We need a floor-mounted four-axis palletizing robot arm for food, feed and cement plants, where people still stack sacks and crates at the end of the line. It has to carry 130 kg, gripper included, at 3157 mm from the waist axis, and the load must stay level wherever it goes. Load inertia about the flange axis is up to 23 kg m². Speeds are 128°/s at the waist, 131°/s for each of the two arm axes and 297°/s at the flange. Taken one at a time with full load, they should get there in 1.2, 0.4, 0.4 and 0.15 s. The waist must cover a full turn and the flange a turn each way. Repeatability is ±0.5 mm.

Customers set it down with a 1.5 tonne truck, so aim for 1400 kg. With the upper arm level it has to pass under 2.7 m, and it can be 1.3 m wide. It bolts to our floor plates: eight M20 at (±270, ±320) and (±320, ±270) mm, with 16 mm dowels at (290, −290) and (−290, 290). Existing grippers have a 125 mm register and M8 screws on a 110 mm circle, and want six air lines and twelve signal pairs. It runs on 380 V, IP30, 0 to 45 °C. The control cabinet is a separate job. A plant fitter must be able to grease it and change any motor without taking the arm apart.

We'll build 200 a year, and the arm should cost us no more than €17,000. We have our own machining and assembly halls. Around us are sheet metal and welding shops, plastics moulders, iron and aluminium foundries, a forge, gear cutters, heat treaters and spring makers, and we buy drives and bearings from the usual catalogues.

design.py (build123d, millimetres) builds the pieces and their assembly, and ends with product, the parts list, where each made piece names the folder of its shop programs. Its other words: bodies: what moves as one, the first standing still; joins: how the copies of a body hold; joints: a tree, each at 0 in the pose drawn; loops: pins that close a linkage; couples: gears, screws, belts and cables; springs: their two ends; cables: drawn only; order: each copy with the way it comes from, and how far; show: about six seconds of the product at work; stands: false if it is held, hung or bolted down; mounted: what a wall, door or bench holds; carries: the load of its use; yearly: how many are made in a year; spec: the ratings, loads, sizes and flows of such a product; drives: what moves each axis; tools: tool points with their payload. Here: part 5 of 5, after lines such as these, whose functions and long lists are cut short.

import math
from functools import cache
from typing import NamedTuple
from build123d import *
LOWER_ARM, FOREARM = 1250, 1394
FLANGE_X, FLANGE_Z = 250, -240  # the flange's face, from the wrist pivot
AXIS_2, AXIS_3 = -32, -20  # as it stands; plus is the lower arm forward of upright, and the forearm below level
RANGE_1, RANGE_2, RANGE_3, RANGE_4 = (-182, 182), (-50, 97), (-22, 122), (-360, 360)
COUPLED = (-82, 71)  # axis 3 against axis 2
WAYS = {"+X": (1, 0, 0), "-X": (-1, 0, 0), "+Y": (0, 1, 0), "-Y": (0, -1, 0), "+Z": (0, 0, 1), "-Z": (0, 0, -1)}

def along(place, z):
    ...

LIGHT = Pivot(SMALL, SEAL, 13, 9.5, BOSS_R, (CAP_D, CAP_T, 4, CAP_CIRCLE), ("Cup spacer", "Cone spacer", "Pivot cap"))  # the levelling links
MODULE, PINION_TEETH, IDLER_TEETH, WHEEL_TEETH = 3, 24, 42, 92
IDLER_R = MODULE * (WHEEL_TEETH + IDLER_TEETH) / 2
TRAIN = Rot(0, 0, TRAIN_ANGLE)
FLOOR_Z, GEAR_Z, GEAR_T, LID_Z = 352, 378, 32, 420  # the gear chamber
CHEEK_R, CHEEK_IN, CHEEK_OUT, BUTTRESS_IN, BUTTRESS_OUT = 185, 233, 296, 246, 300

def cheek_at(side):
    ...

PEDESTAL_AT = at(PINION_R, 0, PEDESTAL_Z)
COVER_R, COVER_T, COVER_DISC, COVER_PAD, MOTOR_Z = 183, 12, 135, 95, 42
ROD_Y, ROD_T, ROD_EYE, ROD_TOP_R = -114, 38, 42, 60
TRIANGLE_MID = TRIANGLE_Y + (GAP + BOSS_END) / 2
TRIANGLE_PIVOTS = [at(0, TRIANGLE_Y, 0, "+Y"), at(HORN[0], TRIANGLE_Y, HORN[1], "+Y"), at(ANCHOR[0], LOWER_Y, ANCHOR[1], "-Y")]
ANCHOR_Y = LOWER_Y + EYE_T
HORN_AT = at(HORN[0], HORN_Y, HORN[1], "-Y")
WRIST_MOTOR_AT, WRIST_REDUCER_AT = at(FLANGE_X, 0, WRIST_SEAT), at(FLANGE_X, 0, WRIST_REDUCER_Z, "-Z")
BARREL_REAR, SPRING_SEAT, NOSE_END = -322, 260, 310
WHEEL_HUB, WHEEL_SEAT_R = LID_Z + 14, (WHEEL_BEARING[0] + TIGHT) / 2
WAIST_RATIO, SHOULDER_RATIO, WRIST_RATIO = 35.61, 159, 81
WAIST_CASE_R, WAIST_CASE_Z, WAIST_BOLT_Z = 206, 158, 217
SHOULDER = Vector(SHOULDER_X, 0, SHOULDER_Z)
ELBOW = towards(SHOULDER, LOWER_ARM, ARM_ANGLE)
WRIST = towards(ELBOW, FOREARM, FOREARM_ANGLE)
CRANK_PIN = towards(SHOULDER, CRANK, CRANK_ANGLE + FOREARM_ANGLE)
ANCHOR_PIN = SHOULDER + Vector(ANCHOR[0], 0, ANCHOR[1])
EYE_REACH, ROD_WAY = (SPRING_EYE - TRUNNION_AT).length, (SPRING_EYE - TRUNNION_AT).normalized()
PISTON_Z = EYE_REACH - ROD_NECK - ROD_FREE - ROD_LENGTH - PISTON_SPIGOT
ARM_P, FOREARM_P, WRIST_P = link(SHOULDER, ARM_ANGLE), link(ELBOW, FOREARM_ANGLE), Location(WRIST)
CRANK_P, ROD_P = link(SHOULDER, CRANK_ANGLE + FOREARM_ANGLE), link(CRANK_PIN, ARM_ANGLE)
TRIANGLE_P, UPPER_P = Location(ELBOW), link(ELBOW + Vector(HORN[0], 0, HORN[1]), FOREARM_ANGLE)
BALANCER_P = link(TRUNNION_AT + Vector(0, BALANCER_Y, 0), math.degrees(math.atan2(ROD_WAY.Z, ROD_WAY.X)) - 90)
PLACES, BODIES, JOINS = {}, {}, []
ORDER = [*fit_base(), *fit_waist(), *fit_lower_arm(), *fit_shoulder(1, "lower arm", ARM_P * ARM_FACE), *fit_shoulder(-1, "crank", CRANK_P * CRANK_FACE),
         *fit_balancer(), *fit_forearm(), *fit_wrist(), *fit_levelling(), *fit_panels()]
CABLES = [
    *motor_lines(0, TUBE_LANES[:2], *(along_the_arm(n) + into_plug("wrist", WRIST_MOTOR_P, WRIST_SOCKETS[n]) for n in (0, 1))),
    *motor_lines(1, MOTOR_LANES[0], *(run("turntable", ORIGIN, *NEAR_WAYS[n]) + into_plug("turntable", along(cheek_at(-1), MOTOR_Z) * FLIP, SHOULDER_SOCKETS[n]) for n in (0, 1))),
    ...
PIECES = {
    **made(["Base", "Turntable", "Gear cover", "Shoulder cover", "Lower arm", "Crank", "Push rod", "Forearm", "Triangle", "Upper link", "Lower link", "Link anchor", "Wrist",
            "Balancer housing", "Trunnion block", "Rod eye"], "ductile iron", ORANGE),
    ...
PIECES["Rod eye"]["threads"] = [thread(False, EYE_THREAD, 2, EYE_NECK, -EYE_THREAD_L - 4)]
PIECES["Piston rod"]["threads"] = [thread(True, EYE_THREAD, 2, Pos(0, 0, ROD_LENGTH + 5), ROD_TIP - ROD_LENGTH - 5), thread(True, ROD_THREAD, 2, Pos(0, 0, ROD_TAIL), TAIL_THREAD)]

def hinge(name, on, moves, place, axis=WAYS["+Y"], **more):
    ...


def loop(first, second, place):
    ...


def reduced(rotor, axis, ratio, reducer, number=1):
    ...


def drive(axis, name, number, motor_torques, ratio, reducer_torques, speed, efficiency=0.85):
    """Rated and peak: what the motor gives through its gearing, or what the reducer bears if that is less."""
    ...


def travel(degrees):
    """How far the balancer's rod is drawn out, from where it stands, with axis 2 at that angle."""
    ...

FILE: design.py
def pose(a1, a2, a3, a4, seconds):
    return {"move": {"axis 1": a1, "axis 2": a2 - AXIS_2, "axis 3": a3 - AXIS_3, "axis 4": a4}, "seconds": seconds}


UPRIGHT, FLANGE_AT = WAYS["+Z"], WRIST + Vector(FLANGE_X, 0, FLANGE_Z)
product = {
    "name": "Four-axis palletizing robot, 130 kg, 3157 mm",
    "yearly": 200,
    "pieces": PIECES,
    "bodies": BODIES,
    "joins": JOINS,
    "joints": [
        hinge("axis 1", "base", "turntable", (0, 0, WAIST_BOLT_Z), UPRIGHT, range=list(RANGE_1)),
        hinge("axis 2", "turntable", "lower arm", SHOULDER + Vector(0, CHEEK_IN, 0), range=[a - AXIS_2 for a in RANGE_2], after={"axis 3": RANGE_2[1] + COUPLED[0] + 3 - AXIS_3}),
        hinge("axis 3", "turntable", "crank", SHOULDER - Vector(0, CHEEK_IN, 0), range=[a - AXIS_3 for a in RANGE_3], after={"axis 2": RANGE_3[1] - COUPLED[1] + 4 - AXIS_2}),
        hinge("elbow", "lower arm", "forearm", ELBOW),
        hinge("crank pin", "crank", "push rod", CRANK_PIN + Vector(0, ROD_Y, 0)),
        hinge("triangle pivot", "lower arm", "triangle", ELBOW + Vector(0, TRIANGLE_MID, 0)),
        hinge("anchor pin", "turntable", "lower link", ANCHOR_PIN + Vector(0, ANCHOR_Y + LIGHT.cups[0], 0)),
        hinge("upper link pin", "triangle", "upper link", TRIANGLE_P * along(TRIANGLE_PIVOTS[1], LIGHT.cups[0])),
        hinge("wrist pivot", "forearm", "wrist", WRIST),
        hinge("axis 4", "wrist", "flange", FLANGE_AT + Vector(0, 0, 60), UPRIGHT, range=list(RANGE_4)),
        hinge("trunnion", "turntable", "balancer", BALANCER_P),
        {"name": "balancer rod", "type": "slide", "on": "balancer", "moves": "piston", "at": list(along(BALANCER_P, NOSE_END - 20).position), "axis": list(ROD_WAY),
         "range": [travel(0) - 1, travel(RANGE_2[1]) + 1]},
        hinge("centre wheel", "turntable", "centre wheel", (0, 0, WHEEL_HUB - 8), UPRIGHT),
        hinge("idler", "turntable", "idler", TRAIN * Pos(IDLER_R, 0, GEAR_Z + 16), UPRIGHT),
        hinge("waist rotor", "turntable", "waist rotor", TRAIN * PEDESTAL_AT, UPRIGHT),
        hinge("lower arm rotor", "turntable", "lower arm rotor", along(cheek_at(1), MOTOR_Z)),
        hinge("crank rotor", "turntable", "crank rotor", along(cheek_at(-1), MOTOR_Z)),
        hinge("wrist rotor", "wrist", "wrist rotor", WRIST_P * WRIST_MOTOR_AT, UPRIGHT),
    ],
    "loops": [
        loop("push rod", "forearm", ROD_P * Pos(LOWER_ARM, ROD_Y)),
        loop("lower link", "triangle", TRIANGLE_P * along(TRIANGLE_PIVOTS[2], LIGHT.cups[0])),
        loop("upper link", "wrist", WRIST_P * along(HORN_AT, LIGHT.cups[0])),
        loop("piston", "lower arm", along(BALANCER_P, EYE_REACH)),
    ],
    "couples": [
        reduced("centre wheel", "axis 1", WAIST_RATIO, "Waist"),
        {"follows": "idler", "drive": "centre wheel", "ratio": -WHEEL_TEETH / IDLER_TEETH, "between": ["Idler-1", "Centre wheel-1"]},
        {"follows": "waist rotor", "drive": "idler", "ratio": -IDLER_TEETH / PINION_TEETH, "between": ["Pinion-1", "Idler-1"]},
        reduced("lower arm rotor", "axis 2", SHOULDER_RATIO, "Shoulder"),
        reduced("crank rotor", "axis 3", SHOULDER_RATIO, "Shoulder", 2),
        reduced("wrist rotor", "axis 4", WRIST_RATIO, "Wrist"),
    ],
    "springs": [{"copy": "Balancer spring-1", "from": ["balancer", list(along(BALANCER_P, SPRING_SEAT).position)], "to": ["piston", list(along(BALANCER_P, PISTON_Z).position)]}],
    # With 130 kg the parallelograms leave at most 5600 N m on axis 2, or 3700 after the balancer, and 3100 N m on axis 3.
    # At the rated 126, 401, 458 and 2291 degrees a second squared the four axes, each alone, need 6500, 8500, 6900 and 920 N m; the last is for the rated 23 kg m2.
    # These are limits for a stop or a short move. Where axes move together, or far out, the controller scales them down by its model of the arm,
    # so that no motor passes its peak or its thermal rating, and the waist's bearing stays under its 20.6 kN m of tilt (11.1 at rest).
    # It also keeps axis 3 under 30.7 kN m times the sine of the angle between crank and push rod, so that the rod never pulls with more than 67 kN.
    "drives": [
        drive("axis 1", "Waist", 1, (28.4, 71), WAIST_RATIO * WHEEL_TEETH / PINION_TEETH, (3136, 7840), 128, 0.8),
        drive("axis 2", "Shoulder", 1, (35, 87.6), SHOULDER_RATIO, (4900, 12250), 131),
        drive("axis 3", "Shoulder", 2, (35, 87.6), SHOULDER_RATIO, (4900, 12250), 131),
        drive("axis 4", "Wrist", 1, (6.4, 19.1), WRIST_RATIO, (412, 1029), 297),
    ],
    "tools": [{"on": "Tool flange-1", "at": list(FLANGE_AT), "payload_kg": 130}],
    "carries": [{"on": ["Tool flange-1"], "newtons": 1275}],
    "cables": CABLES,
    "order": ORDER,
    "show": [pose(-60, 30, 45, 0, 1.4), pose(-60, 10, 10, 0, 0.7), pose(35, 20, 10, 90, 1.1), pose(35, 62, 62, 90, 1), pose(35, 20, 10, 90, 0.8), pose(0, AXIS_2, AXIS_3, 0, 1)],
    "stands": False,
    "mounted": ["Base-1"],
    "spec": {"grams": 1400000, "volts": 380, "ip": 30, "mates": [["Tool flange-1", "PCD 110"]]},
}
